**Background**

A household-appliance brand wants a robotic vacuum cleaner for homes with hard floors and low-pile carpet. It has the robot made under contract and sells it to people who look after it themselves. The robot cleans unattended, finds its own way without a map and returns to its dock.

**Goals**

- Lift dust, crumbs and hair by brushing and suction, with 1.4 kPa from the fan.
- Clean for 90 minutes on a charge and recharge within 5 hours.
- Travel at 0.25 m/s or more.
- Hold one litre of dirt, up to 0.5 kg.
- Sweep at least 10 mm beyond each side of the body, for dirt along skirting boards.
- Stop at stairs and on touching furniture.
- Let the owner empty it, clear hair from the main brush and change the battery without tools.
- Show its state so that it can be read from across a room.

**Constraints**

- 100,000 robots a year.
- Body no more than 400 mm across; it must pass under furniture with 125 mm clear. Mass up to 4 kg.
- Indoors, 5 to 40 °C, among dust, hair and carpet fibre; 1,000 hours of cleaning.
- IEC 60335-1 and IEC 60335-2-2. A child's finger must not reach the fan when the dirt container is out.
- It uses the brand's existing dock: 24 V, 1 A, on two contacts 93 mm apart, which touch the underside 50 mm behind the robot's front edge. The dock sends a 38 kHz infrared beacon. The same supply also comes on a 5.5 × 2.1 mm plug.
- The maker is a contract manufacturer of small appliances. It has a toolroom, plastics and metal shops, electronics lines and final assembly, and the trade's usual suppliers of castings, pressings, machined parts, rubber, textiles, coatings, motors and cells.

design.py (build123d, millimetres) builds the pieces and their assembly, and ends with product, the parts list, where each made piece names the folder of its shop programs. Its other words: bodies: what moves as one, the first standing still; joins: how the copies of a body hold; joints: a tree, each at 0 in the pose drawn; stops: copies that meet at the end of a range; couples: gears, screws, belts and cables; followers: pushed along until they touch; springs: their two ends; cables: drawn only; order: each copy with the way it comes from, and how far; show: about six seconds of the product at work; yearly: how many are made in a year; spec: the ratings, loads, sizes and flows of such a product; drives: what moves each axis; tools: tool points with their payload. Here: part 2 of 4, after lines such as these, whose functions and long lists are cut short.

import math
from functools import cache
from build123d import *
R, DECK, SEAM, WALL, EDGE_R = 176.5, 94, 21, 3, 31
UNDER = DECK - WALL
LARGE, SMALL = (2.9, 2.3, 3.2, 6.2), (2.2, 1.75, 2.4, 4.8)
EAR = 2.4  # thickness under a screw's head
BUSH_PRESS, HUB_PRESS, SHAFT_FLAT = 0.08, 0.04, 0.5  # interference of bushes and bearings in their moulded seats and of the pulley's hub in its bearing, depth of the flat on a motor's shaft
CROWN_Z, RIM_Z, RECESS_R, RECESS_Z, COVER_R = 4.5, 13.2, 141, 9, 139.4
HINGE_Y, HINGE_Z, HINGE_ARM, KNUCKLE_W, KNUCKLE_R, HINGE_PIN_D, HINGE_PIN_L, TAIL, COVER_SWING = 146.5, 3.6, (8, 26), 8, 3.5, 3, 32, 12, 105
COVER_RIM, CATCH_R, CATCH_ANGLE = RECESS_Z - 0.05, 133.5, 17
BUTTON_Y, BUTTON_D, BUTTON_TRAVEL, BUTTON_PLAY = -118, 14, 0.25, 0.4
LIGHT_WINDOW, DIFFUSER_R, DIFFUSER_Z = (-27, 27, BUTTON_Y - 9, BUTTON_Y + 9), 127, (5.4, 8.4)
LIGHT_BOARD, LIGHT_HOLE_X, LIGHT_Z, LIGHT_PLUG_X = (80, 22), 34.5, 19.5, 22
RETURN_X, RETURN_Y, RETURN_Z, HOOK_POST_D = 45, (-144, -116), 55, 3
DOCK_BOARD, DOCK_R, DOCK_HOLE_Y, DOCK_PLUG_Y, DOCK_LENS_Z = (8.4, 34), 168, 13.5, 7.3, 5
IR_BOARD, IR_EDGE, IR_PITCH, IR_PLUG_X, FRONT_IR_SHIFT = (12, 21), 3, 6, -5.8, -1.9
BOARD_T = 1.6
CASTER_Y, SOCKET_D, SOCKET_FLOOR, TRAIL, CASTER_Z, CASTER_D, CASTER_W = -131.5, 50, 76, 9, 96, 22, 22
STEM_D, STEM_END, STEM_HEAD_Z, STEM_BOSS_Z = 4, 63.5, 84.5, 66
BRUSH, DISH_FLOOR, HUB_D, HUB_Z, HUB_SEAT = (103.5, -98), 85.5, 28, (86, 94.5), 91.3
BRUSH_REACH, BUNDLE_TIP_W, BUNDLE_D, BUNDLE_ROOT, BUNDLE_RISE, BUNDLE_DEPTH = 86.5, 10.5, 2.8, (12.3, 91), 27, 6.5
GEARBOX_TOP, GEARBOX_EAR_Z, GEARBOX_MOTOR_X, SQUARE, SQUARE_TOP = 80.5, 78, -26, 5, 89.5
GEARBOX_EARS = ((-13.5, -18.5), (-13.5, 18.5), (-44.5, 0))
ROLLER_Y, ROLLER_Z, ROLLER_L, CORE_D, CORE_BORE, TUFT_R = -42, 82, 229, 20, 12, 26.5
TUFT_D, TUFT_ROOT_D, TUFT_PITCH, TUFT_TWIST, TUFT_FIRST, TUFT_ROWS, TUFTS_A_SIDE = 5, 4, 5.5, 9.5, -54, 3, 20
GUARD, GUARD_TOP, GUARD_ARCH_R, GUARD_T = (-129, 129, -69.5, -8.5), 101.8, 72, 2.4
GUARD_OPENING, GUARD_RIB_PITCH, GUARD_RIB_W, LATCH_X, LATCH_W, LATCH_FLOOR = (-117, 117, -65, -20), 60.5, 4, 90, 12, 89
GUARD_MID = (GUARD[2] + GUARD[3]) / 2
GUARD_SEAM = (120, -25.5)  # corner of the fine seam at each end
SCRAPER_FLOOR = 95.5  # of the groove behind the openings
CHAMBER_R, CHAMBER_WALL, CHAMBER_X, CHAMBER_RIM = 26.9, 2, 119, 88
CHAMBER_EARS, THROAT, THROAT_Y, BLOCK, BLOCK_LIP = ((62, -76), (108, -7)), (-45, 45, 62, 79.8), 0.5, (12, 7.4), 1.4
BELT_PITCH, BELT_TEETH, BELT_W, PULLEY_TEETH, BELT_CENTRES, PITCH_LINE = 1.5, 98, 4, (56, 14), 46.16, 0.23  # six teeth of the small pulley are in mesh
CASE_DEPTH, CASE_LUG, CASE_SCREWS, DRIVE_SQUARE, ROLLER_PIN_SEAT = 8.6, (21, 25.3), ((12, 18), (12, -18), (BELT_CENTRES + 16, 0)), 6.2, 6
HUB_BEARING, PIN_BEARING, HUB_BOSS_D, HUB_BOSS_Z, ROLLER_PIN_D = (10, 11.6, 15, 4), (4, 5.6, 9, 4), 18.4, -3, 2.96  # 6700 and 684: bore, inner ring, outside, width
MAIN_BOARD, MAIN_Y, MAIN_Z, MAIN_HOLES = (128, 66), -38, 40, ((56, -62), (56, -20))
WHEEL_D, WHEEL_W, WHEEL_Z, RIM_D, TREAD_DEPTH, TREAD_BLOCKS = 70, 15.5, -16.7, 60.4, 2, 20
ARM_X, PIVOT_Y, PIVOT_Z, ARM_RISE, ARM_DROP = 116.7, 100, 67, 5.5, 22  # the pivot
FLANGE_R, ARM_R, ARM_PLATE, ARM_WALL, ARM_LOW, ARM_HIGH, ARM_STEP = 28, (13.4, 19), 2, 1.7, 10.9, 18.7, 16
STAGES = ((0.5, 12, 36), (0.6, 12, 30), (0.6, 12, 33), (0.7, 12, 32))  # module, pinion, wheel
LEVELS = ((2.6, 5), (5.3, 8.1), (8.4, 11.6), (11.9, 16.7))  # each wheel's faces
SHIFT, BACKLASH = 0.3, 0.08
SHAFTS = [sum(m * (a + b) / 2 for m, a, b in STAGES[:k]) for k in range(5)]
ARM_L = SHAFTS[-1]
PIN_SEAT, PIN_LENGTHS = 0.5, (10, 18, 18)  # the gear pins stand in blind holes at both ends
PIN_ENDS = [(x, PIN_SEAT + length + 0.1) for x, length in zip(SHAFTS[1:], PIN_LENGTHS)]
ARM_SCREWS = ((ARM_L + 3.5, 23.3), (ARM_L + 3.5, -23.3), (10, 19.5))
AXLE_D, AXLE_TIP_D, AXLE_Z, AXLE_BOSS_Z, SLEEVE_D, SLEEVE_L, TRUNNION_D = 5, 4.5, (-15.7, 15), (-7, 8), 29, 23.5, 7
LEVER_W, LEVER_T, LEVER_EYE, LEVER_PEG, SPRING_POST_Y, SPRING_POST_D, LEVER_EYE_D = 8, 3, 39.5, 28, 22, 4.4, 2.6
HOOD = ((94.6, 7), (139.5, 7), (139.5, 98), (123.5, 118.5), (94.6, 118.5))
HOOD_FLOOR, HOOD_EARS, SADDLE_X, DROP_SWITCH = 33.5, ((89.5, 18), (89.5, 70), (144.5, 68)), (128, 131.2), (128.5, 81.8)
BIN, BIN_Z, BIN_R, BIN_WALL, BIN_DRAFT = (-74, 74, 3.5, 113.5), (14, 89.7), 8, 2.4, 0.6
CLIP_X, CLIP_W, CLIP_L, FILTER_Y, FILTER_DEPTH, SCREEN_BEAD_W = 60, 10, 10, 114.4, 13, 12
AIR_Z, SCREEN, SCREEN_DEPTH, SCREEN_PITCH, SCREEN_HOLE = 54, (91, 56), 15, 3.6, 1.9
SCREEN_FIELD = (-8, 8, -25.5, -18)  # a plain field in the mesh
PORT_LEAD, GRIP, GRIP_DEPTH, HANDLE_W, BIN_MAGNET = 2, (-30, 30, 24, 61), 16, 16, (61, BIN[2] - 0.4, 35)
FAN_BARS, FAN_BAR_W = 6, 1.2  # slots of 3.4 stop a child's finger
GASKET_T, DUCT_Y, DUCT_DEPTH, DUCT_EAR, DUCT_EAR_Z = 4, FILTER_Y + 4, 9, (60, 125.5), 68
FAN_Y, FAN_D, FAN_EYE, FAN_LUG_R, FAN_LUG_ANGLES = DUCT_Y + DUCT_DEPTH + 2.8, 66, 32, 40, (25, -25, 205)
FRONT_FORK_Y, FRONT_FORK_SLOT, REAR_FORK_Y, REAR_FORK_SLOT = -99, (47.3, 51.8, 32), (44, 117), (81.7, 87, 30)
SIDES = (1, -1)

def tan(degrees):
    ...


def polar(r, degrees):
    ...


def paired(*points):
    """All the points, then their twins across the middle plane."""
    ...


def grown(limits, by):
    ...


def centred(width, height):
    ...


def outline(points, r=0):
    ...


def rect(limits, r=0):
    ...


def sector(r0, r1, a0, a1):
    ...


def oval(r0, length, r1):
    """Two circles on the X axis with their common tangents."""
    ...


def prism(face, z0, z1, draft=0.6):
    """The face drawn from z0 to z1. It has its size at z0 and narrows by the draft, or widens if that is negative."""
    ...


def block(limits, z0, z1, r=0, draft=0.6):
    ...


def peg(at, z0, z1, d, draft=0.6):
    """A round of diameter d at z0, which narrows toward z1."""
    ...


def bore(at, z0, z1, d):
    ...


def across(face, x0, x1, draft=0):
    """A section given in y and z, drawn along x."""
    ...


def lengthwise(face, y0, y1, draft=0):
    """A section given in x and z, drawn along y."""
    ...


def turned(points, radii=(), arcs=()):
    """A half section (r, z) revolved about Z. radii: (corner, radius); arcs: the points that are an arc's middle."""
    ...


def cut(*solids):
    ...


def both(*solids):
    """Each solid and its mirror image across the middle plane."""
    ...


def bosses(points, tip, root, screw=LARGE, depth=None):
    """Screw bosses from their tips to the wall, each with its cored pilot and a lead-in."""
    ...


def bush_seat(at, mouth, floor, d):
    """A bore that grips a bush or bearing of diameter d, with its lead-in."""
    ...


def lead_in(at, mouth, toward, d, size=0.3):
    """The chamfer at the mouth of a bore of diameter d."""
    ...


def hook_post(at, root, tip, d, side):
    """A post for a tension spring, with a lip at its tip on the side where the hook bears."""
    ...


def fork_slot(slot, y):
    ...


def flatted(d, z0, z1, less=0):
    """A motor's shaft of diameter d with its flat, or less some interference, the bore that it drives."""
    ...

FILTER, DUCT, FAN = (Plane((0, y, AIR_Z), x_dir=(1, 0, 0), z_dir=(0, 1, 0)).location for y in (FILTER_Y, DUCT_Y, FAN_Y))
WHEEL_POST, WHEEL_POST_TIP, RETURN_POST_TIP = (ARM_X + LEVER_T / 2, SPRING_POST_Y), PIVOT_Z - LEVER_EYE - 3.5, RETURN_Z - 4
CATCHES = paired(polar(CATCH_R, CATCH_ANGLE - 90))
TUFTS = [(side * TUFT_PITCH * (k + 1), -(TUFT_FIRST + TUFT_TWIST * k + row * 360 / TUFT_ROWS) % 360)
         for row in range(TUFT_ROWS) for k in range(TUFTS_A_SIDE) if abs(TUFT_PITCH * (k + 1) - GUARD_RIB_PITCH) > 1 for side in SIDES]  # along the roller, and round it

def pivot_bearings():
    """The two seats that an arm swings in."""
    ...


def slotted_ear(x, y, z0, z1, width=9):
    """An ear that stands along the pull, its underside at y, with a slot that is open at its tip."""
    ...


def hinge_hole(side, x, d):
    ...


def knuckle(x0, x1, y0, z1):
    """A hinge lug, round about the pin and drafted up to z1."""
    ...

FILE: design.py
DIFFUSER_PEGS = paired((95, 0))


def make_top_cover():
    r, rim, lug = COVER_R, COVER_RIM, HINGE_ARM
    with BuildPart() as cover:
        add(turned([(0, 0), (100, 0), (120, 1.05), (r - 0.1, CROWN_Z - 0.2), (r, rim), (r - 2.4, rim), (r - 2.6, CROWN_Z + 2.4), (119, WALL + 0.95), (100, WALL), (0, WALL)], radii=[(3, 1)], arcs=[2, 7]))
        add(both(knuckle(*lug, HINGE_Y - KNUCKLE_R, rim), block((*lug, r - 4.4, HINGE_Y + TAIL), rim, CROWN_Z - 0.4)))  # each arm runs on past its pin as a tail
        add(both(*(block((x - 0.9, x + 0.9, DIFFUSER_R + 1, r - 2.5), CROWN_Z, rim, draft=0.6) for x in (lug[0] + 1.2, sum(lug) / 2, lug[1] - 1.2))))
        cut(*(hinge_hole(side, lug[0] - 1, HINGE_PIN_D + 0.25) for side in SIDES))
        add([peg(p, CROWN_Z, rim, 9.4) for p in CATCHES])
        add([prism(sector(103, 104.6, a - 35, a + 35), WALL - 0.5, DIFFUSER_Z[0], 0) for a in (45, 135, 225, 315)])  # the diffuser is welded to these ribs
        add([peg(p, WALL - 0.5, DIFFUSER_Z[1], 2.9) for p in DIFFUSER_PEGS])
        cut(*(bore(p, rim - 3, rim, 6.06) for p in CATCHES), bore((0, BUTTON_Y), 0, rim, BUTTON_D + 1.6))
    return cover.part


def make_diffuser():  # spreads the lamps' light under the whole cover
    with BuildPart() as diffuser:
        add(peg((0, 0), *DIFFUSER_Z, 2 * DIFFUSER_R, 1))
        cut(block((-BUTTON_D / 2 - 1.5, BUTTON_D / 2 + 1.5, -R, BUTTON_Y + BUTTON_D / 2 + 1.5), *DIFFUSER_Z, BUTTON_D / 2, 0), *(bore(p, *DIFFUSER_Z, 3.1) for p in DIFFUSER_PEGS))
    return diffuser.part


def make_light_window():
    floor = RECESS_Z + WALL
    with BuildPart() as window:
        add(block(grown(LIGHT_WINDOW, 2), floor, floor + 1.3, 9.9, 0))
        add(block(grown(LIGHT_WINDOW, -0.1), floor, floor - 1.7, 7.9, 0))
        cut(bore((0, BUTTON_Y), RECESS_Z, floor + 2, BUTTON_D + 0.45))
    return window.part


def make_start_button():
    """It rests on the key's plunger, with its flange clear of the window so that no tolerance holds the key down."""
    seat, tip = RECESS_Z + WALL + 1.3 + BUTTON_PLAY, LIGHT_Z - 5
    with BuildPart() as button:
        add(turned([(0, 1.4), (BUTTON_D / 2 - 0.15, 1.4), (BUTTON_D / 2, seat), (BUTTON_D / 2 + 1.3, seat), (BUTTON_D / 2 + 1.3, seat + 1.1), (BUTTON_D / 2 - 1.4, seat + 1.1), (BUTTON_D / 2 - 1.6, 3), (1.4, 3), (1.25, tip), (0, tip)], radii=[(1, 0.8)]))
    return button.part


def make_main_board():
    with BuildPart() as board:
        add(block(centred(*MAIN_BOARD), 0, BOARD_T, draft=0))
        cut(*(bore((x, MAIN_Y - y), 0, BOARD_T, LARGE[2]) for x, y in paired(*MAIN_HOLES)))
    return board.part


def make_light_board():
    with BuildPart() as board:
        add(block(centred(*LIGHT_BOARD), 0, BOARD_T, draft=0))
        cut(*(bore(p, 0, BOARD_T, SMALL[2]) for p in paired((LIGHT_HOLE_X, 0))))
    return board.part


def make_infrared_board():
    with BuildPart() as board:
        add(block((IR_EDGE - IR_BOARD[0], IR_EDGE, -IR_BOARD[1] / 2, IR_BOARD[1] / 2), 0, BOARD_T, draft=0))
        cut(bore((0, 0), 0, BOARD_T, SMALL[2]))
    return board.part


def make_dock_board():
    with BuildPart() as board:
        add(block(centred(*DOCK_BOARD), 0, BOARD_T, draft=0))
        cut(*(bore((0, side * DOCK_HOLE_Y), 0, BOARD_T, SMALL[2]) for side in SIDES))
    return board.part


def gear_outline(module, teeth, shift, turn=0):
    """Involute teeth of 20 degrees, the first on the X axis and then turned."""
    pitch = module * teeth / 2
    base, tip, root = pitch * math.cos(math.radians(20)), pitch + module * (1 + shift), pitch - module * (1.25 - shift)

    def involute(r):
        angle = math.acos(min(base / r, 1))
        return math.tan(angle) - angle

    def half(r):
        return math.degrees((math.pi / 2 + 2 * shift * tan(20) - BACKLASH) / teeth + involute(pitch) - involute(r))

    flank = [(r, half(r)) for r in (root, (pitch + tip) / 2 - 0.3 * module, tip)]
    edges = []
    for k in range(teeth):
        middle = turn + 360 * k / teeth
        up, down = [polar(r, middle - a) for r, a in flank], [polar(r, middle + a) for r, a in flank[::-1]]
        edges += [Edge.make_three_point_arc(*up), Edge.make_line(up[2], down[0]), Edge.make_three_point_arc(*down), Edge.make_line(down[2], polar(root, middle + 360 / teeth - flank[0][1]))]
    return Face(Wire(edges))


def pinion_outline(stage):
    return gear_outline(*STAGES[stage][:2], SHIFT)


def wheel_outline(stage):
    """A gap between its teeth faces the pinion before it."""
    module, _, teeth = STAGES[stage]
    return gear_outline(module, teeth, -SHIFT, 180 + 180 / teeth)


PINION_Z = LEVELS[0][0] - 0.3


def make_motor_pinion():
    seat = WHEEL_MOTOR[3] - PINION_Z  # it is pressed on until the shaft meets the floor of its bore
    with BuildPart() as pinion:
        extrude(pinion_outline(0), 3.4)
        add(peg((0, 0), 3.4, seat + 1.2, 4.6, 2))
        cut(flatted(WHEEL_MOTOR[2], 0, seat, 0.06), lead_in((0, 0), 0, seat, WHEEL_MOTOR[2] - 0.06))
    return pinion.part


def cluster_gear(stage):
    low, high = LEVELS[stage]
    with BuildPart() as gear:
        extrude(wheel_outline(stage), high - low)
        extrude(pinion_outline(stage + 1), LEVELS[stage + 1][1] + 0.1 - low)
        cut(turned([(4.6, 0), (STAGES[stage][0] * (STAGES[stage][2] / 2 - 1.55) - 1.3, 0), (STAGES[stage][0] * (STAGES[stage][2] / 2 - 1.55) - 1.4, 1), (4.7, 1)]))
        Hole(2.15 / 2)
        cut(lead_in((0, 0), 0, 1, 2.15))
    return gear.part


def make_first_gear():
    return cluster_gear(0)


def make_second_gear():
    return cluster_gear(1)


def make_third_gear():
    return cluster_gear(2)


def make_output_gear():
    low, high = LEVELS[3]
    with BuildPart() as gear:
        extrude(wheel_outline(3), high - low)
        add(peg((0, 0), 0, AXLE_BOSS_Z[1] + 0.2 - low, 8.6))
        Hole((AXLE_D - 0.08) / 2)
        cut(bore((0, 0), AXLE_Z[1] - low, high - low, 8), lead_in((0, 0), AXLE_Z[1] - low, 0, AXLE_D - 0.08))
    return gear.part


def axle_section():
    tip, head, step = *AXLE_Z, AXLE_BOSS_Z[0] - 0.3
    return [(0, tip), (AXLE_TIP_D / 2 - 0.3, tip), (AXLE_TIP_D / 2, tip + 0.5), (AXLE_TIP_D / 2, step), (AXLE_D / 2 - 0.02, step + 0.5), (AXLE_D / 2 - 0.02, head), (3.75, head), (3.75, head + 1.2), (3.45, head + 1.5), (0, head + 1.5)]


def make_wheel_axle():
    with BuildPart() as axle:
        add(turned(axle_section()))
    return axle.part


def arm_outline(inset=0):
    return oval(ARM_R[0] - inset, ARM_L, ARM_R[1] - inset)


LEVER_ANGLE = 90 + ARM_RISE


@cache
def make_right_arm_plate():
    motor_r = WHEEL_MOTOR[0] / 2 + 0.1
    with BuildPart() as plate:
        with BuildSketch():
            add(oval(SLEEVE_D / 2 + 1.2, ARM_L, ARM_R[1] + 0.3))
            with Locations((ARM_L, 0)):
                Circle(FLANGE_R)  # keeps hair out of the wheel
            with Locations(ARM_SCREWS[2]):
                Circle(4.2)
            add(Rot(0, 0, LEVER_ANGLE) * rect((0, LEVER_EYE + 4, -LEVER_W / 2, LEVER_W / 2), 2))
        extrude(amount=ARM_PLATE)
        add(Rot(0, 0, LEVER_ANGLE) * block((ARM_R[0] + 1, LEVER_EYE + 4, -LEVER_W / 2, LEVER_W / 2), ARM_PLATE, LEVER_T, 2, 0))  # spring lever
        add(peg(polar(LEVER_PEG, LEVER_ANGLE), LEVER_T, 8.3, 4))  # works the drop switch
        cut(bore(polar(LEVER_EYE, LEVER_ANGLE), 0, LEVER_T, LEVER_EYE_D))
        add(prism(arm_outline(ARM_WALL + 0.15), ARM_PLATE, ARM_PLATE + 0.5, 0))  # lap joint
        cut(prism(arm_outline(ARM_WALL + 1.05), ARM_PLATE, ARM_PLATE + 0.5, 0), *(bore((0, y), ARM_PLATE, ARM_PLATE + 1, 5.6) for y in WHEEL_MOTOR[5]))
        shoulder = HOOD[0][0] + 2.4 - ARM_X
        add(turned([(motor_r, 0), (SLEEVE_D / 2 + 1.1, 0), (SLEEVE_D / 2 + 0.85, shoulder), (SLEEVE_D / 2, shoulder), (SLEEVE_D / 2 - 0.04, -SLEEVE_L), (motor_r + 0.25, -SLEEVE_L)]))
        add([peg((ARM_L, 0), 0, z, 12.8) for z in AXLE_BOSS_Z])
        add([peg((x, 0), 0, low - 0.2, 5.2) for x, (low, _) in zip(SHAFTS[1:4], LEVELS)])
        cut(bore((ARM_L, 0), *AXLE_BOSS_Z, AXLE_D + 1), *(s for z in AXLE_BOSS_Z for s in bush_seat((ARM_L, 0), z, z - math.copysign(5, z), 9)))
        cut(*(bore((x, 0), PIN_SEAT, ARM_HIGH, 1.98) for x in SHAFTS[1:4]), bore((0, 0), 0, ARM_PLATE, WHEEL_MOTOR[4] + 0.1))
        cut(*(lead_in((x, 0), low - 0.2, 0, 1.98) for x, (low, _) in zip(SHAFTS[1:4], LEVELS)))
        cut(*(bore((0, y), 0, ARM_PLATE, 2.8) for y in WHEEL_MOTOR[5]), *(bore(p, 0, ARM_PLATE, SMALL[2]) for p in ARM_SCREWS))
    return plate.part


def arm_cover_form(inset):
    with BuildPart() as form:
        add(prism(arm_outline(inset), ARM_PLATE, ARM_HIGH - inset))
        fillet(form.faces().sort_by(Axis.Z)[-1].edges(), 2.2 - inset)
        cut(block((-30, ARM_STEP + inset, -30, 30), ARM_LOW - inset, ARM_HIGH + 1, draft=-1))
    return form.part


@cache
def make_right_arm_cover():
    with BuildPart() as cover:
        add(arm_cover_form(0))
        for (x, y), top in zip(ARM_SCREWS, (13, 13, 10)):
            add([peg((x, y), ARM_PLATE, top, 7.6), block((x - 1.5, x + 1.5, *sorted((y * 0.6, y))), ARM_PLATE, top - 1.5)])
        add(peg((0, 0), ARM_LOW - 1, SADDLE_X[1] + 0.8 - ARM_X, TRUNNION_D))
        cut(arm_cover_form(ARM_WALL), peg((0, 0), ARM_HIGH, ARM_LOW, 3.4))
        cut(*(peg(p, ARM_PLATE, 10.5, SMALL[1], 0.55) for p in ARM_SCREWS), *(peg(p, 14, 10.3, 5) for p in ARM_SCREWS[:2]))
        add([peg((x, 0), roof - 1, high + 0.3, 5) for x, roof, (_, high) in zip(SHAFTS[1:], (ARM_LOW, ARM_HIGH), LEVELS[1:])])  # keep the gears in their planes
        add([peg((x, 0), end - 0.5, end + 0.8, 4.6, 20) for x, end in PIN_ENDS])
        cut(*(bore((x, 0), ARM_PLATE, end, 2.05) for x, end in PIN_ENDS))
        cut(*(lead_in((x, 0), mouth, end, 2.05, 0.45) for (x, end), mouth in zip(PIN_ENDS, (LEVELS[1][1] + 0.3, LEVELS[2][1] + 0.3, ARM_HIGH - ARM_WALL))))
    return cover.part


def mirrored(piece, plane):
    with BuildPart() as twin:
        add(piece)
        mirror(about=plane, mode=Mode.REPLACE)
    return twin.part


def make_left_arm_plate():
    return mirrored(make_right_arm_plate(), Plane.XZ)


def make_left_arm_cover():
    return mirrored(make_right_arm_cover(), Plane.XZ)


def make_wheel_hub():
    r, boss = RIM_D / 2, AXLE_BOSS_Z[0] - 0.3 - WHEEL_Z
    with BuildPart() as hub:
        add(turned([(0, 0), (7, 0), (8, 1.6), (r - 4, 1.6), (r - 3, 0), (r + 1.2, 0), (r + 1.2, 1), (r, 1), (r - 0.3, WHEEL_W), (r - 2, WHEEL_W), (r - 2.3, 3.6), (5, 3.6), (4.9, boss), (0, boss)]))
        with PolarLocations(0, 6):
            add(block((4, r - 1, -0.7, 0.7), 3, boss - 1))
        with PolarLocations(17, 6, 30):
            cut(block(centred(9, 2.4), 1, 4, 1.1, 0))
        Hole((AXLE_TIP_D - 0.06) / 2)
        cut(peg((0, 0), 0, boss - 6, 6.5, 3), lead_in((0, 0), boss, 0, AXLE_TIP_D - 0.06, 0.4))
    return hub.part


def make_tyre():
    r, base, middle, step = RIM_D / 2, WHEEL_D / 2 - TREAD_DEPTH, WHEEL_W / 2, 360 / TREAD_BLOCKS
    with BuildPart() as tyre:
        add(turned([(r + 1.2, 0), (base - 0.1, 0), (base, middle), (base - 0.1, WHEEL_W), (r - 0.3, WHEEL_W), (r, 1), (r + 1.2, 1)]))
        for start, edge in ((0, 0), (step / 2, WHEEL_W)):
            with PolarLocations(0, TREAD_BLOCKS, start):
                add(prism(sector(base - 0.8, WHEEL_D / 2, -0.3 * step, 0.3 * step), middle, edge))
    return tyre.part


def hood_form(inset):
    return prism(Face(outline(HOOD).outer_wire().offset_2d(-inset, kind=Kind.INTERSECTION)) if inset else outline(HOOD), PIVOT_Z, HOOD_FLOOR + inset)


def arm_room():
    """Where the arm's motor end swings through the housing's corner."""
    x0, x1, r = ARM_X - 0.6, SADDLE_X[0], SLEEVE_D / 2 + 1.8
    return block((x0, x1, PIVOT_Y - r, PIVOT_Y + r + 10), PIVOT_Z - r, PIVOT_Z + 1, draft=-0.6)


@cache
def make_right_wheel_housing():
    floor, reach = HOOD_FLOOR + 2, PIVOT_Z - HOOD_FLOOR
    with BuildPart() as housing:
        add(hood_form(0))
        for x, y in HOOD_EARS:
            out = math.copysign(1, x - ARM_X)
            root, tip = x - out * 6, x + out * 4.5
            add(block((*sorted((root, tip)), y - 6.5, y + 6.5), PIVOT_Z, PIVOT_Z - EAR, 1.5, 0))
            gusset = lengthwise(outline([(root, PIVOT_Z - 1), (tip - out * 1.5, PIVOT_Z - 1), (root, PIVOT_Z - 16)]), y - 7, y + 7)
            add([gusset & block((0, R, y + side * 5 - 0.9, y + side * 5 + 0.9), PIVOT_Z, HOOD_FLOOR) for side in SIDES])
        add([block((REAR_FORK_SLOT[0] - 2.1, HOOD[0][0] + 1.8, y - 1.15, y + 1.15), PIVOT_Z, SEAM - 2, draft=0.55) for y in REAR_FORK_Y])
        cut(hood_form(2), arm_room(), *(fork_slot(REAR_FORK_SLOT, y) for y in REAR_FORK_Y))
        add(block((SADDLE_X[0] + 0.2, SADDLE_X[1] + 0.3, PIVOT_Y - 7, PIVOT_Y + 7), floor - 1, PIVOT_Z, draft=0.55))
        cut(*pivot_bearings(), *(bore(p, PIVOT_Z, PIVOT_Z - EAR, LARGE[2]) for p in HOOD_EARS))
        dropped = reach * tan(ARM_DROP) + LEVER_W / 2 / math.cos(math.radians(ARM_DROP))
        cut(block((ARM_X - 0.7, ARM_X + LEVER_T + 0.7, PIVOT_Y - dropped, PIVOT_Y + LEVER_W / 2 + 0.02), HOOD_FLOOR, floor, draft=0))  # the slot's ends stop the lever
        hook_post(WHEEL_POST, HOOD_FLOOR, WHEEL_POST_TIP, SPRING_POST_D, -1)
        add(block((ARM_X + 0.5, ARM_X + LEVER_T - 0.5, SPRING_POST_Y, SPRING_POST_Y + 8), HOOD_FLOOR, HOOD_FLOOR - 2.2, draft=0))
        add([bore((DROP_SWITCH[0] + dx, DROP_SWITCH[1]), floor, floor + 5.5, 1.96) for dx in SWITCH_HOLES])
        cut(Pos(DROP_SWITCH[0], DROP_SWITCH[1] - 12) * block(centred(14, 6), HOOD_FLOOR, floor, 2.5, 0))  # for the switch's wires
    return housing.part


def make_left_wheel_housing():
    return mirrored(make_right_wheel_housing(), Plane.YZ)


def turret_form(inset):
    r, half = SOCKET_D / 2 - 1.5 - inset, CASTER_W / 2 + 0.5 + inset
    with BuildPart() as form:
        add(turned([(0, SOCKET_FLOOR + 4), (r, SOCKET_FLOOR + 4), (r - 0.2, DECK - 1.5 - inset * 0.6), (r - 9 + inset * 0.5, DECK + 4 - inset), (5, DECK + 6.3 - inset), (0, DECK + 6.3 - inset)], arcs=[3]))
        cut(block((-half, half, -40, CASTER_D / 2 - TRAIL + 1 + inset), STEM_HEAD_Z - 0.5 - inset, DECK + 9, 2 + inset, -1))
    return form.part


def make_caster_turret():
    pocket, half = STEM_HEAD_Z - 0.5, CASTER_W / 2
    with BuildPart() as turret:
        add(turret_form(0))
        cut(turret_form(2))
        with BuildPart() as cheeks:
            add(both(block((half + 1, half + 5.5, -TRAIL - 3.5, -TRAIL + 3.5), DECK + 8, CASTER_Z - 4.5)))
            add(turret_form(1), mode=Mode.INTERSECT)
        add([across(outline([(3.4, DECK + 4), (3.4, DECK + 8.2 - abs(x) / 7), (6, DECK + 8.2 - abs(x) / 7), (17.5 - abs(x) / 4, DECK + 1.9), (10, DECK + 3.3)]), x - 1.1, x + 1.1) for x in (-8, 0, 8)])
        add(peg((0, 0), pocket - 1, SOCKET_FLOOR + 0.1, 9))
        cut(bore((0, 0), SOCKET_FLOOR, pocket, STEM_D - 0.08), bore((0, 0), STEM_HEAD_Z - 1.2, pocket, 6.8), lead_in((0, 0), STEM_HEAD_Z - 1.2, 0, STEM_D - 0.08))
        cut(Plane.YZ * bore((-TRAIL, CASTER_Z), -half - 3.2, half + 3.2, 3.02), block((-half - 3.2, half + 3.2, -TRAIL - 1.3, -TRAIL + 1.3), CASTER_Z, DECK + 9, draft=-1))  # the axle snaps in
    return turret.part


def make_caster_wheel():
    r, half = CASTER_D / 2, CASTER_W / 2
    with BuildPart() as wheel:
        add(turned([(1.75, -half), (r - 2.8, -half), (r, 0), (r - 2.8, half), (1.75, half), (1.6, 0)], radii=[(1, 1), (3, 1)], arcs=[2]))
        cut(*(turned([(3.3, side * half), (r - 4.4, side * half), (r - 4.6, side), (3.5, side)]) for side in SIDES))  # cored
    return wheel.part


def stem_section():
    r = STEM_D / 2
    return [(0, STEM_END), (r - 0.3, STEM_END), (r, STEM_END + 0.4), (r, STEM_HEAD_Z - 1.2), (3.2, STEM_HEAD_Z - 1.2), (3.2, STEM_HEAD_Z - 0.3), (2.9, STEM_HEAD_Z), (0, STEM_HEAD_Z)]


STEM_GROOVE = (STEM_BOSS_Z - 0.85, STEM_BOSS_Z - 0.2)


def make_caster_stem():
    with BuildPart() as stem:
        add(turned(stem_section()))
        cut(turned([(1.6, STEM_GROOVE[0]), (3, STEM_GROOVE[0]), (3, STEM_GROOVE[1]), (1.6, STEM_GROOVE[1])]))
    return stem.part


BUNDLE_MOUTH = Plane((BUNDLE_ROOT[0], 0, BUNDLE_ROOT[1]), x_dir=(0, 1, 0), z_dir=(1, 0, 0)).location


def bundle_holes():
    return [Rot(0, 0, 90 * k) * BUNDLE_MOUTH * bore((0, 0), -BUNDLE_DEPTH, HUB_D, BUNDLE_D) for k in range(4)]


def make_brush_hub():
    r, (low, top) = HUB_D / 2, HUB_Z
    with BuildPart() as hub:
        add(turned([(0, low), (r, low), (r - 1.4, low + 5), (r - 4.7, top), (0, top)], arcs=[2]))
        cut(peg((0, 0), top, HUB_SEAT, 9.4, 3), bore((0, 0), low, top, 3.3), block(centred(SQUARE + 0.15, SQUARE + 0.15), SQUARE_TOP, low, draft=-0.6))
        with PolarLocations(0, 4):
            cut(block((5.9, 9.6, -2.4, 2.4), top, top - 1.2, draft=2), prism(sector(6, r - 2.6, 17, 73), low, low + 4.6, 3))
        cut(*bundle_holes())
    return hub.part


def chamber_room(inset=0):
    """The trough that the roller turns in, open upward."""
    r = CHAMBER_R + inset
    with BuildSketch() as section:
        with BuildLine():
            lean = (CHAMBER_RIM - ROLLER_Z) * tan(1) * (-1 if inset else 1)
            arc = CenterArc((ROLLER_Y, ROLLER_Z), r, 180, 180)
            Polyline(arc @ 1, (ROLLER_Y + r + lean, CHAMBER_RIM), (ROLLER_Y - r - lean, CHAMBER_RIM), arc @ 0)
        make_face()
    return section.face()


def throat_room():
    return lengthwise(rect(THROAT, 3), THROAT_Y, ROLLER_Y + 8, 0.8)


CASE_LUGS = [(ROLLER_Y + side * CASE_LUG[1], ROLLER_Z - CASE_LUG[0]) for side in SIDES]


def block_seat():
    half = BLOCK[0] / 2 + 0.1
    return block((CHAMBER_X - 1, CHAMBER_X + BLOCK[1] + 0.5, ROLLER_Y - half, ROLLER_Y + half), ROLLER_Z - half, DECK, draft=-0.6)


def case_pilots():
    return [Plane.YZ * s for p in CASE_LUGS for s in (peg(p, -CHAMBER_X, 8.2 - CHAMBER_X, LARGE[1], 0.55), lead_in(p, -CHAMBER_X, 0, LARGE[1]))]


def chamber():
    """The trough, open toward the belt case."""
    return across(chamber_room(), -CHAMBER_X, CHAMBER_X + 1) & block((-R, CHAMBER_X + 0.2, -R, R), DECK, 0)


@cache
def make_roller_housing():
    x0, x1, z0, z1 = THROAT
    seat, half = ROLLER_Z - BLOCK[0] / 2 - 0.1, BLOCK[0] / 2 + 0.1
    with BuildPart() as housing:
        add(across(chamber_room(CHAMBER_WALL), -CHAMBER_X, CHAMBER_X + 3))
        add(block((0, CHAMBER_X + 2.4, -R, R), ROLLER_Z, 0) + block((0, CHAMBER_X + 2.4, -R, R), ROLLER_Z, DECK) + block((-R, 1, -R + 2, R - 2), 0, DECK, draft=0), mode=Mode.INTERSECT)
        add([block((x0 - 2.4, x1 + 2.4, ROLLER_Y, -1), ROLLER_Z, z0 - 2.2), block((x0 - 5, x1 + 5, THROAT_Y - 2.3, 3), z1 + 4.5, z0 - 5)])  # throat and its flange
        cut(block((-R, R, THROAT_Y, 9), 0, DECK, draft=0))
        add(block((CHAMBER_X, CHAMBER_X + BLOCK[1] + 2.3, ROLLER_Y - half - 2, ROLLER_Y + half + 2), ROLLER_Z, seat - 2))  # seat of the bearing block
        add(block((CHAMBER_X, CHAMBER_X + BLOCK[1] + 2.3, ROLLER_Y - half - 2, ROLLER_Y + half + 2), ROLLER_Z, CHAMBER_RIM))
        add(block((-CHAMBER_X - 3, -CHAMBER_X + EAR + 0.2, CASE_LUGS[1][0] - 3.6, CASE_LUGS[0][0] + 3.6), ROLLER_Z, CASE_LUGS[0][1] - 4.5))  # flange for the belt case
        add([block((-CHAMBER_X - 3, 9.5 - CHAMBER_X, y - 3, y + 3), ROLLER_Z, z - 3) for y, z in CASE_LUGS])  # and bosses for its screws, which are driven from outside
        cut(block((-R, -CHAMBER_X, -R, R), 0, DECK, draft=0))
        add(both(*(block((x - 4.5, x + 4.5, min(y - 4.5, ROLLER_Y), max(y + 4.5, ROLLER_Y)), ROLLER_Z, ROLLER_Z - EAR, 2, 0) for x, y in CHAMBER_EARS)))
        bosses(paired(*MAIN_HOLES), MAIN_Z, ROLLER_Z - 10, depth=16)
        cut(chamber(), throat_room(), block_seat())
        cut(*(bore(p, ROLLER_Z, ROLLER_Z - EAR, LARGE[2]) for p in paired(*CHAMBER_EARS)), *case_pilots())
    return housing.part


def case_outline(inset=0):
    return oval(15.9 - inset, BELT_CENTRES, 13.2 - inset)


def make_belt_case():
    rim, r = ROLLER_Z - CHAMBER_RIM, CHAMBER_R + CHAMBER_WALL + 0.3
    with BuildPart() as case:
        with BuildSketch():
            add([rect((rim, CASE_LUG[0] + 4.5, -r, r), 3), oval(15.9, BELT_CENTRES, 15)])
            with Locations(CASE_SCREWS[2]):
                Circle(3.5)
        extrude(amount=2)
        add(prism(case_outline(), 2, CASE_DEPTH, 1.5))
        bosses(CASE_SCREWS, CASE_DEPTH, 1, depth=CASE_DEPTH)
        add(peg((0, 0), 0, HUB_BOSS_Z, HUB_BOSS_D))
        cut(prism(case_outline(1.6), 2, CASE_DEPTH, -1), *(bore((CASE_LUG[0], side * CASE_LUG[1]), 0, 2, LARGE[2]) for side in SIDES))
        cut(bore((0, 0), 2, 2 - HUB_BEARING[3], HUB_BEARING[2] - BUSH_PRESS), peg((0, 0), 2, 0.8, HUB_BEARING[2] + 0.6, 17), bore((0, 0), HUB_BOSS_Z, 2, HUB_BEARING[1] + 1))
        cut(bore((BELT_CENTRES, 0), 0, 2, ROLLER_MOTOR[4] + 0.05), lead_in((BELT_CENTRES, 0), 0, 2, ROLLER_MOTOR[4] + 0.05))  # the motor's boss in this bore fixes the belt's tension
        cut(*(bore((BELT_CENTRES, y), 0, 2, 2.8) for y in ROLLER_MOTOR[5]))
    return case.part

def make_belt_cover():
    with BuildPart() as cover:
        with BuildSketch():
            add(case_outline())
            with Locations(*CASE_SCREWS):
                Circle(4)
        extrude(amount=1.6)
        add(peg((0, 0), 1.6, 8, PIN_BEARING[2] + 3.6))
        cut(*bush_seat((0, 0), 0, PIN_BEARING[3], PIN_BEARING[2]), peg((0, 0), PIN_BEARING[3], 6.6, PIN_BEARING[1] + 1.6), *(bore(p, 0, 1.6, LARGE[2]) for p in CASE_SCREWS))
    return cover.part


def pulley_outline(teeth):
    """1.5GT: the belt's pitch line lies outside the teeth."""
    r = teeth * BELT_PITCH / 2 / math.pi - PITCH_LINE
    with BuildSketch() as sketch:
        Circle(r)
        with PolarLocations(r - 0.075 * BELT_PITCH, teeth):
            Circle(0.3 * BELT_PITCH, mode=Mode.SUBTRACT)
    return sketch.face()


def polygon(sides, flats):
    return outline([polar(flats / 2 / math.cos(math.pi / sides), 360 * k / sides) for k in range(sides)])


def make_roller_pulley():
    """It runs in a ball bearing on each side of the belt: one on its hub, one on its pin."""
    shoulder, seat, inner = ROLLER_L / 2 + 1.3 - CHAMBER_X, (HUB_BEARING[0] + HUB_PRESS) / 2, HUB_BEARING[1] / 2
    with BuildPart() as pulley:
        add([prism(pulley_outline(PULLEY_TEETH[0]), 2.5, 7.3, 0), bore((0, 0), 7.3, 8.3, 27.8), prism(polygon(4, DRIVE_SQUARE), shoulder, shoulder - 6.3, 3)])
        add(turned([(0, shoulder), (seat - 0.3, shoulder), (seat, shoulder + 1), (seat, 2), (inner, 2), (inner, 2.5), (0, 2.5)]))
        add(peg((0, 0), 8.3, CASE_DEPTH - 0.05, PIN_BEARING[1] + 0.5, 45))
        cut(turned([(4.6, 8.3), (10.4, 8.3), (10.3, 4.6), (4.7, 4.6)]), bore((0, 0), CASE_DEPTH, 2.5, 3.95), lead_in((0, 0), CASE_DEPTH - 0.05, 0, 3.95), peg((0, 0), 2.5, shoulder - 5, 3.4, 1))
    return pulley.part


def make_motor_pulley():
    shaft, end = ROLLER_MOTOR[2:4]  # it is pressed on until the shaft meets the floor of its bore
    with BuildPart() as pulley:
        add([bore((0, 0), 2.2, 3, 8.6), prism(pulley_outline(PULLEY_TEETH[1]), 3, end + 1.2, 0)])
        cut(flatted(shaft, 2, end, 0.06), lead_in((0, 0), 2.2, end, shaft - 0.06))
    return pulley.part


SHIELD_T = 1.5
CORE_L = ROLLER_L - 2 * SHIELD_T


def tuft_place(along, angle):
    return Rot(0, 0, angle) * Pos(0, 0, along) * Rot(0, 90, 0)


@cache
def make_roller_core():
    with BuildPart() as core:
        inner, outer, end = CORE_BORE / 2, CORE_D / 2, CORE_L / 2
        crown = 0.02
        add(turned([(inner, -end), (outer, -end), (outer + crown, 0), (outer, end), (inner, end), (inner + crown, 0)]))
        cut(*(tuft_place(*t) * bore((0, 0), CORE_BORE / 2 - 1, CORE_D, TUFT_ROOT_D) for t in TUFTS))
    return core.part


def roller_cap(socket):
    with BuildPart() as cap:
        add(turned([(0, 0), (13, 0), (13, -SHIELD_T), (CORE_BORE / 2, -SHIELD_T), (CORE_BORE / 2 - 0.15, -10.5), (CORE_BORE / 2 - 0.5, -11), (0, -11)]))
        cut(*socket)
    return cap.part


def make_drive_cap():
    return roller_cap([prism(polygon(4, DRIVE_SQUARE + 0.2), 0, -9)])


def make_idle_cap():
    return roller_cap([bore((0, 0), 0, -ROLLER_PIN_SEAT, ROLLER_PIN_D - 0.04), lead_in((0, 0), 0, -1, ROLLER_PIN_D - 0.04), peg((0, 0), -11, -ROLLER_PIN_SEAT - 1.2, 3, 1), turned([(3, -11), (4.3, -11), (4.2, -2), (3.1, -2)])])


def make_bearing_block():
    with BuildPart() as holder:
        add(block(centred(BLOCK[0], BLOCK[0]), 0, BLOCK[1], 2))
        cut(bore((0, 0), 0, BLOCK_LIP, 4), *bush_seat((0, 0), BLOCK[1], BLOCK_LIP, 6))  # the lip and the seat's end wall shut the bush in
    return holder.part


def guard_arch(inset=0):
    return Plane.YZ * bore((GUARD_MID, GUARD_TOP - GUARD_ARCH_R), -R, R, 2 * (GUARD_ARCH_R - inset))


GUARD_TABS = (-80, 80)
LATCH_BARB_Z = LATCH_FLOOR - WALL - 0.1


def scraper_slot():
    x0, x1, _, y1 = GUARD_OPENING
    return block((x0 - 1, x1 + 1, y1 + 2.6, y1 + 4), SCRAPER_FLOOR, GUARD_TOP, draft=-1)


def latch_width():
    return block((LATCH_X - LATCH_W / 2, LATCH_X + LATCH_W / 2, -20, 20), DECK, 78)


@cache
def make_guard():
    x0, x1, y0, y1 = GUARD_OPENING
    seat = CHAMBER_RIM + 0.05
    with BuildPart() as guard:
        add(block(GUARD, seat, GUARD_TOP + 1, 0.8))
        add(guard_arch(), mode=Mode.INTERSECT)
        cut(block((GUARD[0] - 1, GUARD[1] + 1, GUARD[2] + 2, y1 + 1.5), seat, GUARD_TOP) & guard_arch(GUARD_T), block((GUARD[0] - 1, GUARD[1] + 1, y1 + 6.2, 0), seat, UNDER + 0.1, draft=0))
        cut(block((GUARD[0] - 1, GUARD[1] + 1, y1 + 6.2, GUARD[3] - 1.8), seat, GUARD_TOP) & guard_arch(GUARD_T))
        add(both(block((x1, x1 + 1.7, y0 - 1, y1 + 1), GUARD_TOP, ROLLER_Z + 2, draft=0.55) & guard_arch(1)))  # end walls
        cut(Plane.YZ * bore((ROLLER_Y, ROLLER_Z), 0, R, 15), Plane.YZ * bore((ROLLER_Y, ROLLER_Z), -R, 0, HUB_BOSS_D + 1.2))
        edges = [x0, *(k * GUARD_RIB_PITCH + side * GUARD_RIB_W / 2 for k in (-1, 0, 1) for side in (-1, 1)), x1]
        cut(*(block((a + 0.2, b - 0.2, y0, y1), seat, GUARD_TOP + 1, 0.6, -1) for a, b in zip(edges[::2], edges[1::2])))
        cut(*(Plane.YZ * bore((ROLLER_Y, ROLLER_Z), a + 0.2, b - 0.2, 2 * TUFT_R + 0.8) for a, b in zip(edges[::2], edges[1::2])))
        cut(scraper_slot())
        x, y = GUARD_SEAM
        seam = outline([(x, y), (GUARD[1] + 1, y), (GUARD[1] + 1, y + 0.3), (x + 0.3, y + 0.3), (x + 0.3, y1 + 1), (x, y1 + 1)])
        cut(*both(prism(seam, DECK, GUARD_TOP + 1, 0) - guard_arch(0.15)))
        add(block((CHAMBER_X + 2.5, CHAMBER_X + 4.5, ROLLER_Y - 4.5, ROLLER_Y + 4.5), GUARD_TOP - 1.5, seat))  # holds the bearing block down
        add([block((x - 6, x + 6, GUARD[2] - 2.2, GUARD[2] + 1), UNDER - 0.15, UNDER - 1.9, draft=0) for x in GUARD_TABS])  # hooks under the deck
        spring = outline([(-10, DECK), (-9.9, 81), (-8, 79), (-1.4, 79), (0.5, 81), (0.6, DECK), (-0.7, DECK), (-0.9, 81.6), (-2, 80.4), (-7.4, 80.4), (-8.5, 81.6), (-8.7, DECK)])
        barb = outline([(0, LATCH_BARB_Z), (1.8, LATCH_BARB_Z), (1.8, LATCH_BARB_Z - 0.4), (0, LATCH_BARB_Z - 3.9)])
        with BuildPart(mode=Mode.PRIVATE) as latch:
            add([across(spring, LATCH_X - 9, LATCH_X + 9), across(barb, LATCH_X - 9, LATCH_X + 9)])
            add(latch_width(), mode=Mode.INTERSECT)
            add(block((LATCH_X - LATCH_W / 2 + 0.3, LATCH_X + LATCH_W / 2 - 0.3, -0.6, 7), DECK - 1.4, DECK + 1, 2.5, 3))
        add(both(latch.part))
    return guard.part


def bin_form(inset):
    return block(grown(BIN, -inset), BIN_Z[1] - inset, BIN_Z[0] - bool(inset), BIN_R - inset, -BIN_DRAFT)


def bin_ports():
    """The inlet flares, so that its edge rides over the gasket."""
    face, mouth = BIN[2] - 0.7, rect(grown(THROAT, PORT_LEAD), 3 + PORT_LEAD)
    inlet = lengthwise(rect(THROAT, 3), BIN[2] + BIN_WALL + 0.5, face) + [lengthwise(mouth, face, face + PORT_LEAD + 0.1, 45), lengthwise(mouth, face, -60)]
    return [inlet, FILTER * block(centred(*SCREEN), -BIN_WALL - 1.5, 60, 3, 0)]


MAGNET_PLACE = Pos(*BIN_MAGNET) * Rot(-90, 0, 0)


def magnet_pocket():
    return MAGNET_PLACE * bore((0, 0), -60, 2, 6.06)


BIN_SPREAD = (BIN_Z[1] - BIN_Z[0]) * tan(BIN_DRAFT)
CLIPS = [Pos(0, BIN[2] - BIN_SPREAD, BIN_Z[0]) * Rot(0, 0, 180), *(Pos(side * CLIP_X, BIN[3] + BIN_SPREAD, BIN_Z[0]) for side in SIDES)]  # on the rim, Y outward
FILTER_SEAT = (-SCREEN[0] / 2 - 5.5, SCREEN[0] / 2 + 5.5, BIN[3] - 1, FILTER_Y)


def clip_windows():
    """Through the lid, over each clip's barb."""
    return [place * block((-CLIP_W / 2, CLIP_W / 2, 0.15, 1.05), CLIP_L + 0.1, -2.5, draft=-0.55) for place in CLIPS]


def make_bin():
    with BuildPart() as body:
        add(bin_form(0))
        fillet(body.faces().sort_by(Axis.Z)[-1].edges(), 3)
        with BuildPart(mode=Mode.SUBTRACT) as room:
            add(bin_form(BIN_WALL))
            fillet(room.faces().sort_by(Axis.Z)[-1].edges(), 1.2)
        add(block(FILTER_SEAT, BIN_Z[0], BIN_Z[1] - 3, draft=0))  # upright, so that the gasket is squeezed evenly
        add([place * block((-CLIP_W / 2, CLIP_W / 2, -1.5, 0.9), 0, CLIP_L) for place in CLIPS])  # lugs for the lid's clips
        add(block((BIN_MAGNET[0] - 4.5, BIN_MAGNET[0] + 4.5, BIN[2] + 0.7, BIN[2] + BIN_WALL + 1), BIN_Z[1] - 1, BIN_MAGNET[2] - 5))  # backs the magnet that tells the main board of the bin
        cut(*bin_ports(), magnet_pocket())
    return body.part


def make_bin_lid():
    rim, spread, barb = BIN_Z[0], BIN_SPREAD, CLIP_L + 0.1
    clip = outline([(1, 0), (2.65, 0), (2.5, barb + 3.9), (1.6, barb + 3.9), (0.15, barb + 0.5), (0.15, barb), (1, barb)])
    with BuildPart() as lid:
        add(block(grown(BIN, spread), rim, rim - 2.5, BIN_R + spread, 0))
        add(block(grown(BIN, spread - BIN_WALL - 0.1), rim, rim + 5, BIN_R + spread - BIN_WALL, BIN_DRAFT))
        cut(block(grown(BIN, spread - BIN_WALL - 1.5), rim, rim + 5, BIN_R - BIN_WALL - 1, -1))
        add(block(grown(GRIP, 1.8), rim, rim + GRIP_DEPTH - 0.5, 7.8, 1))  # finger well
        cut(block(GRIP, rim - 2.5, rim + GRIP_DEPTH - 2.5, 6, 1))
        add([place * block((-CLIP_W / 2 - 3, CLIP_W / 2 + 3, -1, 2.65), 0, -2.5, 0.8, 0) for place in CLIPS])
        add([place * (across(clip, -CLIP_W, CLIP_W) & block(centred(CLIP_W, 8), 0, barb + 4)) for place in CLIPS])  # a thumb frees the front one, and the lid tilts off the rear pair
        cut(*clip_windows())
    return lid.part


def make_bin_handle():
    """It roofs the rear of the lid's well, and three fingers hook under it. A rib locates it in the well for welding."""
    seat, front = BIN_Z[0] - 2.5, GRIP[3] - HANDLE_W
    with BuildPart() as handle:
        add(block(grown(GRIP, -0.15), seat, seat + 2, 5.85, 3))
        cut(block(grown(GRIP, -1.65), seat, seat + 2, 4.35, -3))
        add(block((*GRIP[:2], front + 0.5, R), seat, seat + 2, draft=0), mode=Mode.INTERSECT)
        add(block((GRIP[0] - 4, GRIP[1] + 4, front, GRIP[3] + 4), seat, seat - 2.4, 3, 3))
        fillet(handle.faces().sort_by(Axis.Z)[0].edges(), 1)
    return handle.part


FLAP, FLAP_T = (THROAT[0] - 3, THROAT[1] + 3, THROAT[2] - 9, THROAT[3] + 3), 0.1
FLAP_PLACE = Pos(0, BIN[2] + BIN_WALL, BIN_Z[1] - BIN_WALL) * Rot(90 - BIN_DRAFT, 0, 0) * Pos(0, BIN_WALL - BIN_Z[1], -FLAP_T)


def make_inlet_flap():
    """Glued along its upper edge alone: 70 Pa of the fan's suction bend it open, and it keeps the dirt in when the bin is carried."""
    with BuildPart() as flap:
        add(block(FLAP, 0, FLAP_T, 3, 0))
    return flap.part


@cache
def make_filter_screen():
    with BuildPart() as screen:
        basket, flange = grown(centred(*SCREEN), -0.1), grown(centred(*SCREEN), 4.6)
        add([block(basket, 0, -SCREEN_DEPTH, 3), block(flange, 0, 0.7, 5.6, 0), block(flange, 0.7, 1.3, 5.6, 50)])  # the bevel rides onto the gasket
        fillet(screen.faces().sort_by(Axis.Z)[0].edges(), 1)
        y, z = SCREEN[1] / 2, -BIN_WALL - 0.85
        bead = across(outline([(y - 0.6, z + 0.6), (y + 0.45, z - 0.45), (y + 0.45, z - 0.8), (y - 0.6, z - 3)]), -SCREEN_BEAD_W / 2, SCREEN_BEAD_W / 2)
        add([bead, bead.mirror(Plane.XZ)])  # they snap behind the bin's wall
        cut(block(grown(centred(*SCREEN), -1.6), 1.3, 1.5 - SCREEN_DEPTH, 1.6))
        add([block((x - 0.6, x + 0.6, *sorted((side * (y - 3), side * (y - 1.3)))), -FILTER_DEPTH, 1 - SCREEN_DEPTH, draft=-0.55) for x in (-30, 30) for side in SIDES])  # the filter stops on these ribs
        hole = prism(outline([polar(SCREEN_HOLE / math.sqrt(2), 90 * k) for k in range(4)]), -SCREEN_DEPTH - 0.5, 2 - SCREEN_DEPTH, 0)
        x0, x1, _, y1 = grown(SCREEN_FIELD, SCREEN_HOLE)
        cut(*(place * hole for place in HexLocations(SCREEN_PITCH / 2, 26, 13).local_locations if not (x0 < place.position.X < x1 and place.position.Y < y1)))
        cut(block(SCREEN_FIELD, -SCREEN_DEPTH, 0.25 - SCREEN_DEPTH, 1, 0))
    return screen.part


FAN_LUGS = [polar(FAN_LUG_R, a) for a in FAN_LUG_ANGLES]
FAN_LUG_Z, GROMMET_H = 4, 4.5


def make_fan_duct():
    mouth, seat = OUTLET_GASKET[0], FAN_Y - DUCT_Y + FAN_LUG_Z - 1.5
    with BuildPart() as duct:
        add([block(centred(2 * DUCT_EAR[0] + 10, SCREEN[1] + 10), 0, 2, 3, 0), block(grown(mouth, 2), 0, DUCT_DEPTH, 5, 3)])
        add([peg(p, seat, DUCT_DEPTH - 1.5, 7.6, -0.6) for p in FAN_LUGS])
        bosses(FAN_LUGS, seat + GROMMET_H, DUCT_DEPTH - 1.5, SMALL, 10.3)  # they pass through the grommets, so the screws seat on them
        cut(block(mouth, 0, DUCT_DEPTH - 2, 3, 3), bore((0, 0), 0, DUCT_DEPTH, FAN_EYE))
        with GridLocations(FAN_EYE / (FAN_BARS + 1), 0, FAN_BARS, 1):
            add(block(centred(FAN_BAR_W, FAN_EYE), DUCT_DEPTH - 2, DUCT_DEPTH, draft=0))
        add([slotted_ear(side * DUCT_EAR[0], AIR_Z - DUCT_EAR_Z, 2, DUCT_EAR[1] - DUCT_Y + 4) for side in SIDES])
    return duct.part


INLET_GASKET = centred(THROAT[1] - THROAT[0], THROAT[3] - THROAT[2]), 4.5
OUTLET_GASKET = grown(centred(*SCREEN), -3.6), 7.4  # it spans the joint between filter and screen, and holds both home


def frame_gasket(opening, width):
    """Soft sealing foam with a slip skin, 5 kPa as squeezed: the bin slides past both gaskets with about 10 N."""
    with BuildPart() as gasket:
        add(block(grown(opening, width), 0, GASKET_T, 3 + width, 0))
        cut(block(opening, 0, GASKET_T, 3, 0))
    return gasket.part


def make_inlet_gasket():
    return frame_gasket(*INLET_GASKET)


def make_outlet_gasket():
    return frame_gasket(*OUTLET_GASKET)


FAN_GASKET_D = (FAN_EYE + 1, FAN_EYE + 13)


def make_fan_gasket():
    with BuildPart() as gasket:
        add(bore((0, 0), 0, GASKET_T, FAN_GASKET_D[1]))
        Hole(FAN_GASKET_D[0] / 2)
    return gasket.part


# Wire, outside diameter, coils, free length, fitted length; both lengths are inside the hooks
WHEEL_HOOKS, BUMPER_HOOKS = (PIVOT_Y - LEVER_EYE_D / 2, SPRING_POST_Y - SPRING_POST_D / 2), (RETURN_Y[1] + HOOK_POST_D / 2, RETURN_Y[0] - HOOK_POST_D / 2)
WHEEL_SPRING = (0.7, 7, 44, 42.5, WHEEL_HOOKS[0] - WHEEL_HOOKS[1])  # 0.22 N/mm, and 1.5 N wound in
BUMPER_SPRING = (0.4, 4.5, 32, 21, BUMPER_HOOKS[0] - BUMPER_HOOKS[1])


def coil(spring):
    wire, outer, _, _, fitted = spring
    with BuildPart() as tube:
        add(bore((0, 0), 0, fitted, outer))
        Hole(outer / 2 - wire)
    return tube.part


def make_wheel_spring():
    return coil(WHEEL_SPRING)


def make_bumper_spring():
    return coil(BUMPER_SPRING)


# Bought parts. Motors: can diameter and length, shaft diameter and length, boss diameter, threads along Y
WHEEL_MOTOR, ROLLER_MOTOR = (24.4, 30.8, 2, 6.5, 6.4, (-8.5, 8.5)), (27.7, 37.8, 2.3, 7, 10, (-8, 8))
SWITCH_HOLES, SWITCH_T, SWITCH_HINGE, SWITCH_SWING = (-3.25, 3.25), 5.8, (-5.4, 5.3), 10.5
SWITCH_COM, SWITCH_NO, SWITCH_NC = -5.08, 0, 5.08  # the microswitch's terminals; the common one lies under the lever's hinge


def pan_screw(d, length, head_d, head_h, point):
    with BuildPart() as screw:
        add(turned([(0, -length), (d / 2 - point * 0.45, -length), (d / 2, point - length), (d / 2, 0), (head_d / 2, 0), (head_d / 2, head_h * 0.5), (head_d * 0.31, head_h), (0, head_h)]))
        with PolarLocations(0, 2, angular_range=180):
            cut(block(centred(d, d / 4.5), head_h, head_h * 0.35, draft=4))
    return screw.part


def tapping_screw(d, length):
    return pan_screw(d, length, 1.9 * d, 0.83 * d, 0.8 * d)


def machine_screw(d, length):
    return pan_screw(d, length, *{2.5: (5, 2.1), 3: (5.6, 2.4)}[d], 0.35)


def make_fan_screw():
    with BuildPart() as screw:
        add([bore((0, 0), 0, 0.6, 8), Pos(0, 0, 0.6) * tapping_screw(SMALL[0], 10.1)])
    return screw.part


def make_hinge_pin():
    with BuildPart() as pin:
        add(dowel(HINGE_PIN_D, HINGE_PIN_L))
        with PolarLocations(HINGE_PIN_D / 2, 3):
            cut(block(centred(0.6, 0.3), HINGE_PIN_L / 2, HINGE_PIN_L, draft=0))
    return pin.part


def dowel(d, length):
    with BuildPart() as pin:
        add(bore((0, 0), 0, length, d))
        chamfer(pin.edges().filter_by(GeomType.CIRCLE), d / 10)
    return pin.part


def ring(inside, outside, length):
    with BuildPart() as bush:
        add(bore((0, 0), 0, length, outside))
        Hole(inside / 2)
    return bush.part


def inner_ring(bearing):
    return ring(bearing[0], bearing[1], bearing[3])


def outer_ring(bearing):  # with its balls and shields
    return ring(bearing[1] + 0.1, bearing[2], bearing[3])


def make_e_clip():
    with BuildPart() as clip:
        add(ring(3.2, 7, 0.6))
        cut(prism(outline([(0, -1.2), (4, -1.6), (4, 1.6), (0, 1.2)]), 0, 0.6, 0))
    return clip.part


def make_grommet():
    with BuildPart() as grommet:
        add(turned([(2.5, 0), (5, 0), (5, 1.5), (3.5, 1.5), (3.5, 3), (5, 3), (5, GROMMET_H), (2.5, GROMMET_H)]))
    return grommet.part


def motor_can(motor):
    d, length, shaft, _, boss, threads = motor
    with BuildPart() as can:
        add(bore((0, 0), 0, -length, d))
        fillet(can.edges().filter_by(GeomType.CIRCLE), 0.8)
        add(bore((0, 0), 0, 1.5, boss))
        Hole(shaft / 2 + 0.02)
        cut(*(bore((0, y), 0, -3.5, 2.5) for y in threads))
    return can.part


def make_wheel_motor():
    d, length = WHEEL_MOTOR[:2]
    with BuildPart() as motor:
        add(motor_can(WHEEL_MOTOR))
        add([bore((0, 0), -length, -length - 1.6, d - 1), block((6, 22, -7, 7), -length - 0.4, -length - 1.6, draft=0), block((16, 21.5, -6.5, 6.5), -length - 1.6, -length - 5.6, draft=0), block((8.3, 10, -2, 2), -length - 1.6, -length - 4.6, draft=0)])  # encoder board, plug, Hall sensor
        Hole(WHEEL_MOTOR[2] / 2 + 0.02)
    return motor.part


def make_wheel_motor_shaft():
    _, length, shaft, front, *_ = WHEEL_MOTOR
    with BuildPart() as rotor:
        add([flatted(shaft, 2, front), bore((0, 0), 2, -length - 5, shaft), bore((0, 0), -length - 1.8, -length - 4.6, 14)])  # with the encoder's magnet disc
    return rotor.part


def make_roller_motor():
    length = ROLLER_MOTOR[1]
    with BuildPart() as motor:
        add(motor_can(ROLLER_MOTOR))
        add([bore((0, 0), -length, -length - 2.5, 10), *(block((x - 0.2, x + 0.2, -1.4, 1.4), -length, -length - 5, draft=0) for x in (-9, 9))])
    return motor.part


def make_roller_motor_shaft():
    with BuildPart() as rotor:
        add([flatted(ROLLER_MOTOR[2], 2, ROLLER_MOTOR[3]), bore((0, 0), 2, 0.1 - ROLLER_MOTOR[1], ROLLER_MOTOR[2])])
    return rotor.part


def make_belt():
    big, small = (teeth * BELT_PITCH / 2 / math.pi for teeth in PULLEY_TEETH)
    with BuildPart() as belt:
        add(prism(oval(big + 0.33, BELT_CENTRES, small + 0.33), 0, BELT_W, 0))
        cut(prism(oval(big - PITCH_LINE + 0.004, BELT_CENTRES, small - PITCH_LINE + 0.004), 0, BELT_W, 0))
    return belt.part


def make_brush_gearmotor():
    with BuildPart() as unit:
        add([Pos(GEARBOX_MOTOR_X, 0) * prism(oval(13, -GEARBOX_MOTOR_X, 12.5), GEARBOX_TOP, 68, 0), bore((0, 0), GEARBOX_TOP, DISH_FLOOR - 0.5, 10)])
        add([bore((GEARBOX_MOTOR_X, 0), 68, 42, 24.4), bore((GEARBOX_MOTOR_X, 0), 42, 40.5, 6.4), *(block((GEARBOX_MOTOR_X - 1, GEARBOX_MOTOR_X + 1, y - 0.2, y + 0.2), 42, 39, draft=0) for y in (-8, 8))])
        for x, y in GEARBOX_EARS:
            add(block((x - 4, x + 4 + 4 * (not y), min(y - 4, 0), max(y + 4, 0)), GEARBOX_EAR_Z, GEARBOX_EAR_Z - EAR, 3, 0))
        cut(*(bore(p, 60, DECK, LARGE[2]) for p in GEARBOX_EARS), bore((0, 0), 70, DECK, 7.3), bore((0, 0), 71, 73.2, 16.4))
    return unit.part


def make_brush_shaft():
    with BuildPart() as shaft:
        add([bore((0, 0), 70.1, DISH_FLOOR + 0.2, 7.2), bore((0, 0), 71.1, 73.1, 16), block(centred(SQUARE, SQUARE), DISH_FLOOR, SQUARE_TOP, 0.5, 0)])
        cut(bore((0, 0), SQUARE_TOP, SQUARE_TOP - 8, 3))
    return shaft.part


def make_bristle_bundle():
    r, z = BUNDLE_ROOT
    spine = [(r + 1, z), (r + 6, z + 6 * tan(BUNDLE_RISE)), (28, 100), (46, 107), (60, 108.9), (BRUSH_REACH, 109.3)]
    thick = (1.1, 1.1, 1.1, 0.9, 0.75, 0.7)
    with BuildPart() as bundle:
        with BuildSketch(Plane.XZ):
            with BuildLine():
                upper, lower = (Spline([(x, h + side * t) for (x, h), t in zip(spine, thick)]) for side in SIDES)
                Line(upper @ 0, lower @ 0)
                Line(upper @ 1, lower @ 1)
            make_face()
        extrude(amount=BUNDLE_TIP_W, both=True)
        half, strands = BUNDLE_TIP_W / 2, 4
        tips = [p for k in range(1, strands) for y in [half * (2 * k / strands - 1)] for p in ((BRUSH_REACH + 1, y - 0.12), (58, y * 0.68), (BRUSH_REACH + 1, y + 0.12))]
        add(prism(outline([(r, -1.3), (BRUSH_REACH + 1, -half), *tips, (BRUSH_REACH + 1, half), (r, 1.3)]), 80, 120, 0), mode=Mode.INTERSECT)
        add(BUNDLE_MOUTH * bore((0, 0), -BUNDLE_DEPTH, 1.6, BUNDLE_D + 0.09))
    return bundle.part


def make_tuft():
    root = (TUFT_ROOT_D + 0.09) / 2
    with BuildPart() as tuft:
        add(turned([(0, CORE_BORE / 2 + 0.3), (root, CORE_BORE / 2 + 0.3), (root, CORE_D / 2), (TUFT_D / 2, TUFT_R - 0.15), (0, TUFT_R - 0.15)]))
    return tuft.part


def make_fan():
    r = FAN_D / 2
    with BuildPart() as fan:
        add([bore((0, 0), 0, 21, FAN_D), block((-48, 0, 11, r), 0, 21, draft=0), bore((0, 0), 21, 31, 32), block((-5, 5, 16, 22), 21, 26, draft=0)])
        add([Rot(0, 0, a) * block((r - 5, FAN_LUG_R + 5.5, -5.5, 5.5), FAN_LUG_Z, FAN_LUG_Z + 1.5, 4, 0) for a in FAN_LUG_ANGLES])
        cut(bore((0, 0), 1.6, 19.4, FAN_D - 3.2), block((-49, 0, 12.6, r - 1.7), 1.6, 19.4, draft=0), bore((0, 0), 0, 2, FAN_EYE - 2), bore((0, 0), 19, 29, 3.06), bore((0, 0), 25, 27.2, 8.2))
        cut(*(bore(p, 0, 9, 7) for p in FAN_LUGS))
    return fan.part


def make_fan_impeller():
    with BuildPart() as impeller:
        add([bore((0, 0), 16.5, 18, 54), bore((0, 0), 10, 28.9, 3), bore((0, 0), 25.1, 27.1, 8), peg((0, 0), 17, 9, 11, 18)])
        with PolarLocations(0, 9):
            add(Pos(13, 0) * Rot(0, 0, 48) * block((0, 16, -0.5, 0.5), 3, 17, draft=0))
    return impeller.part
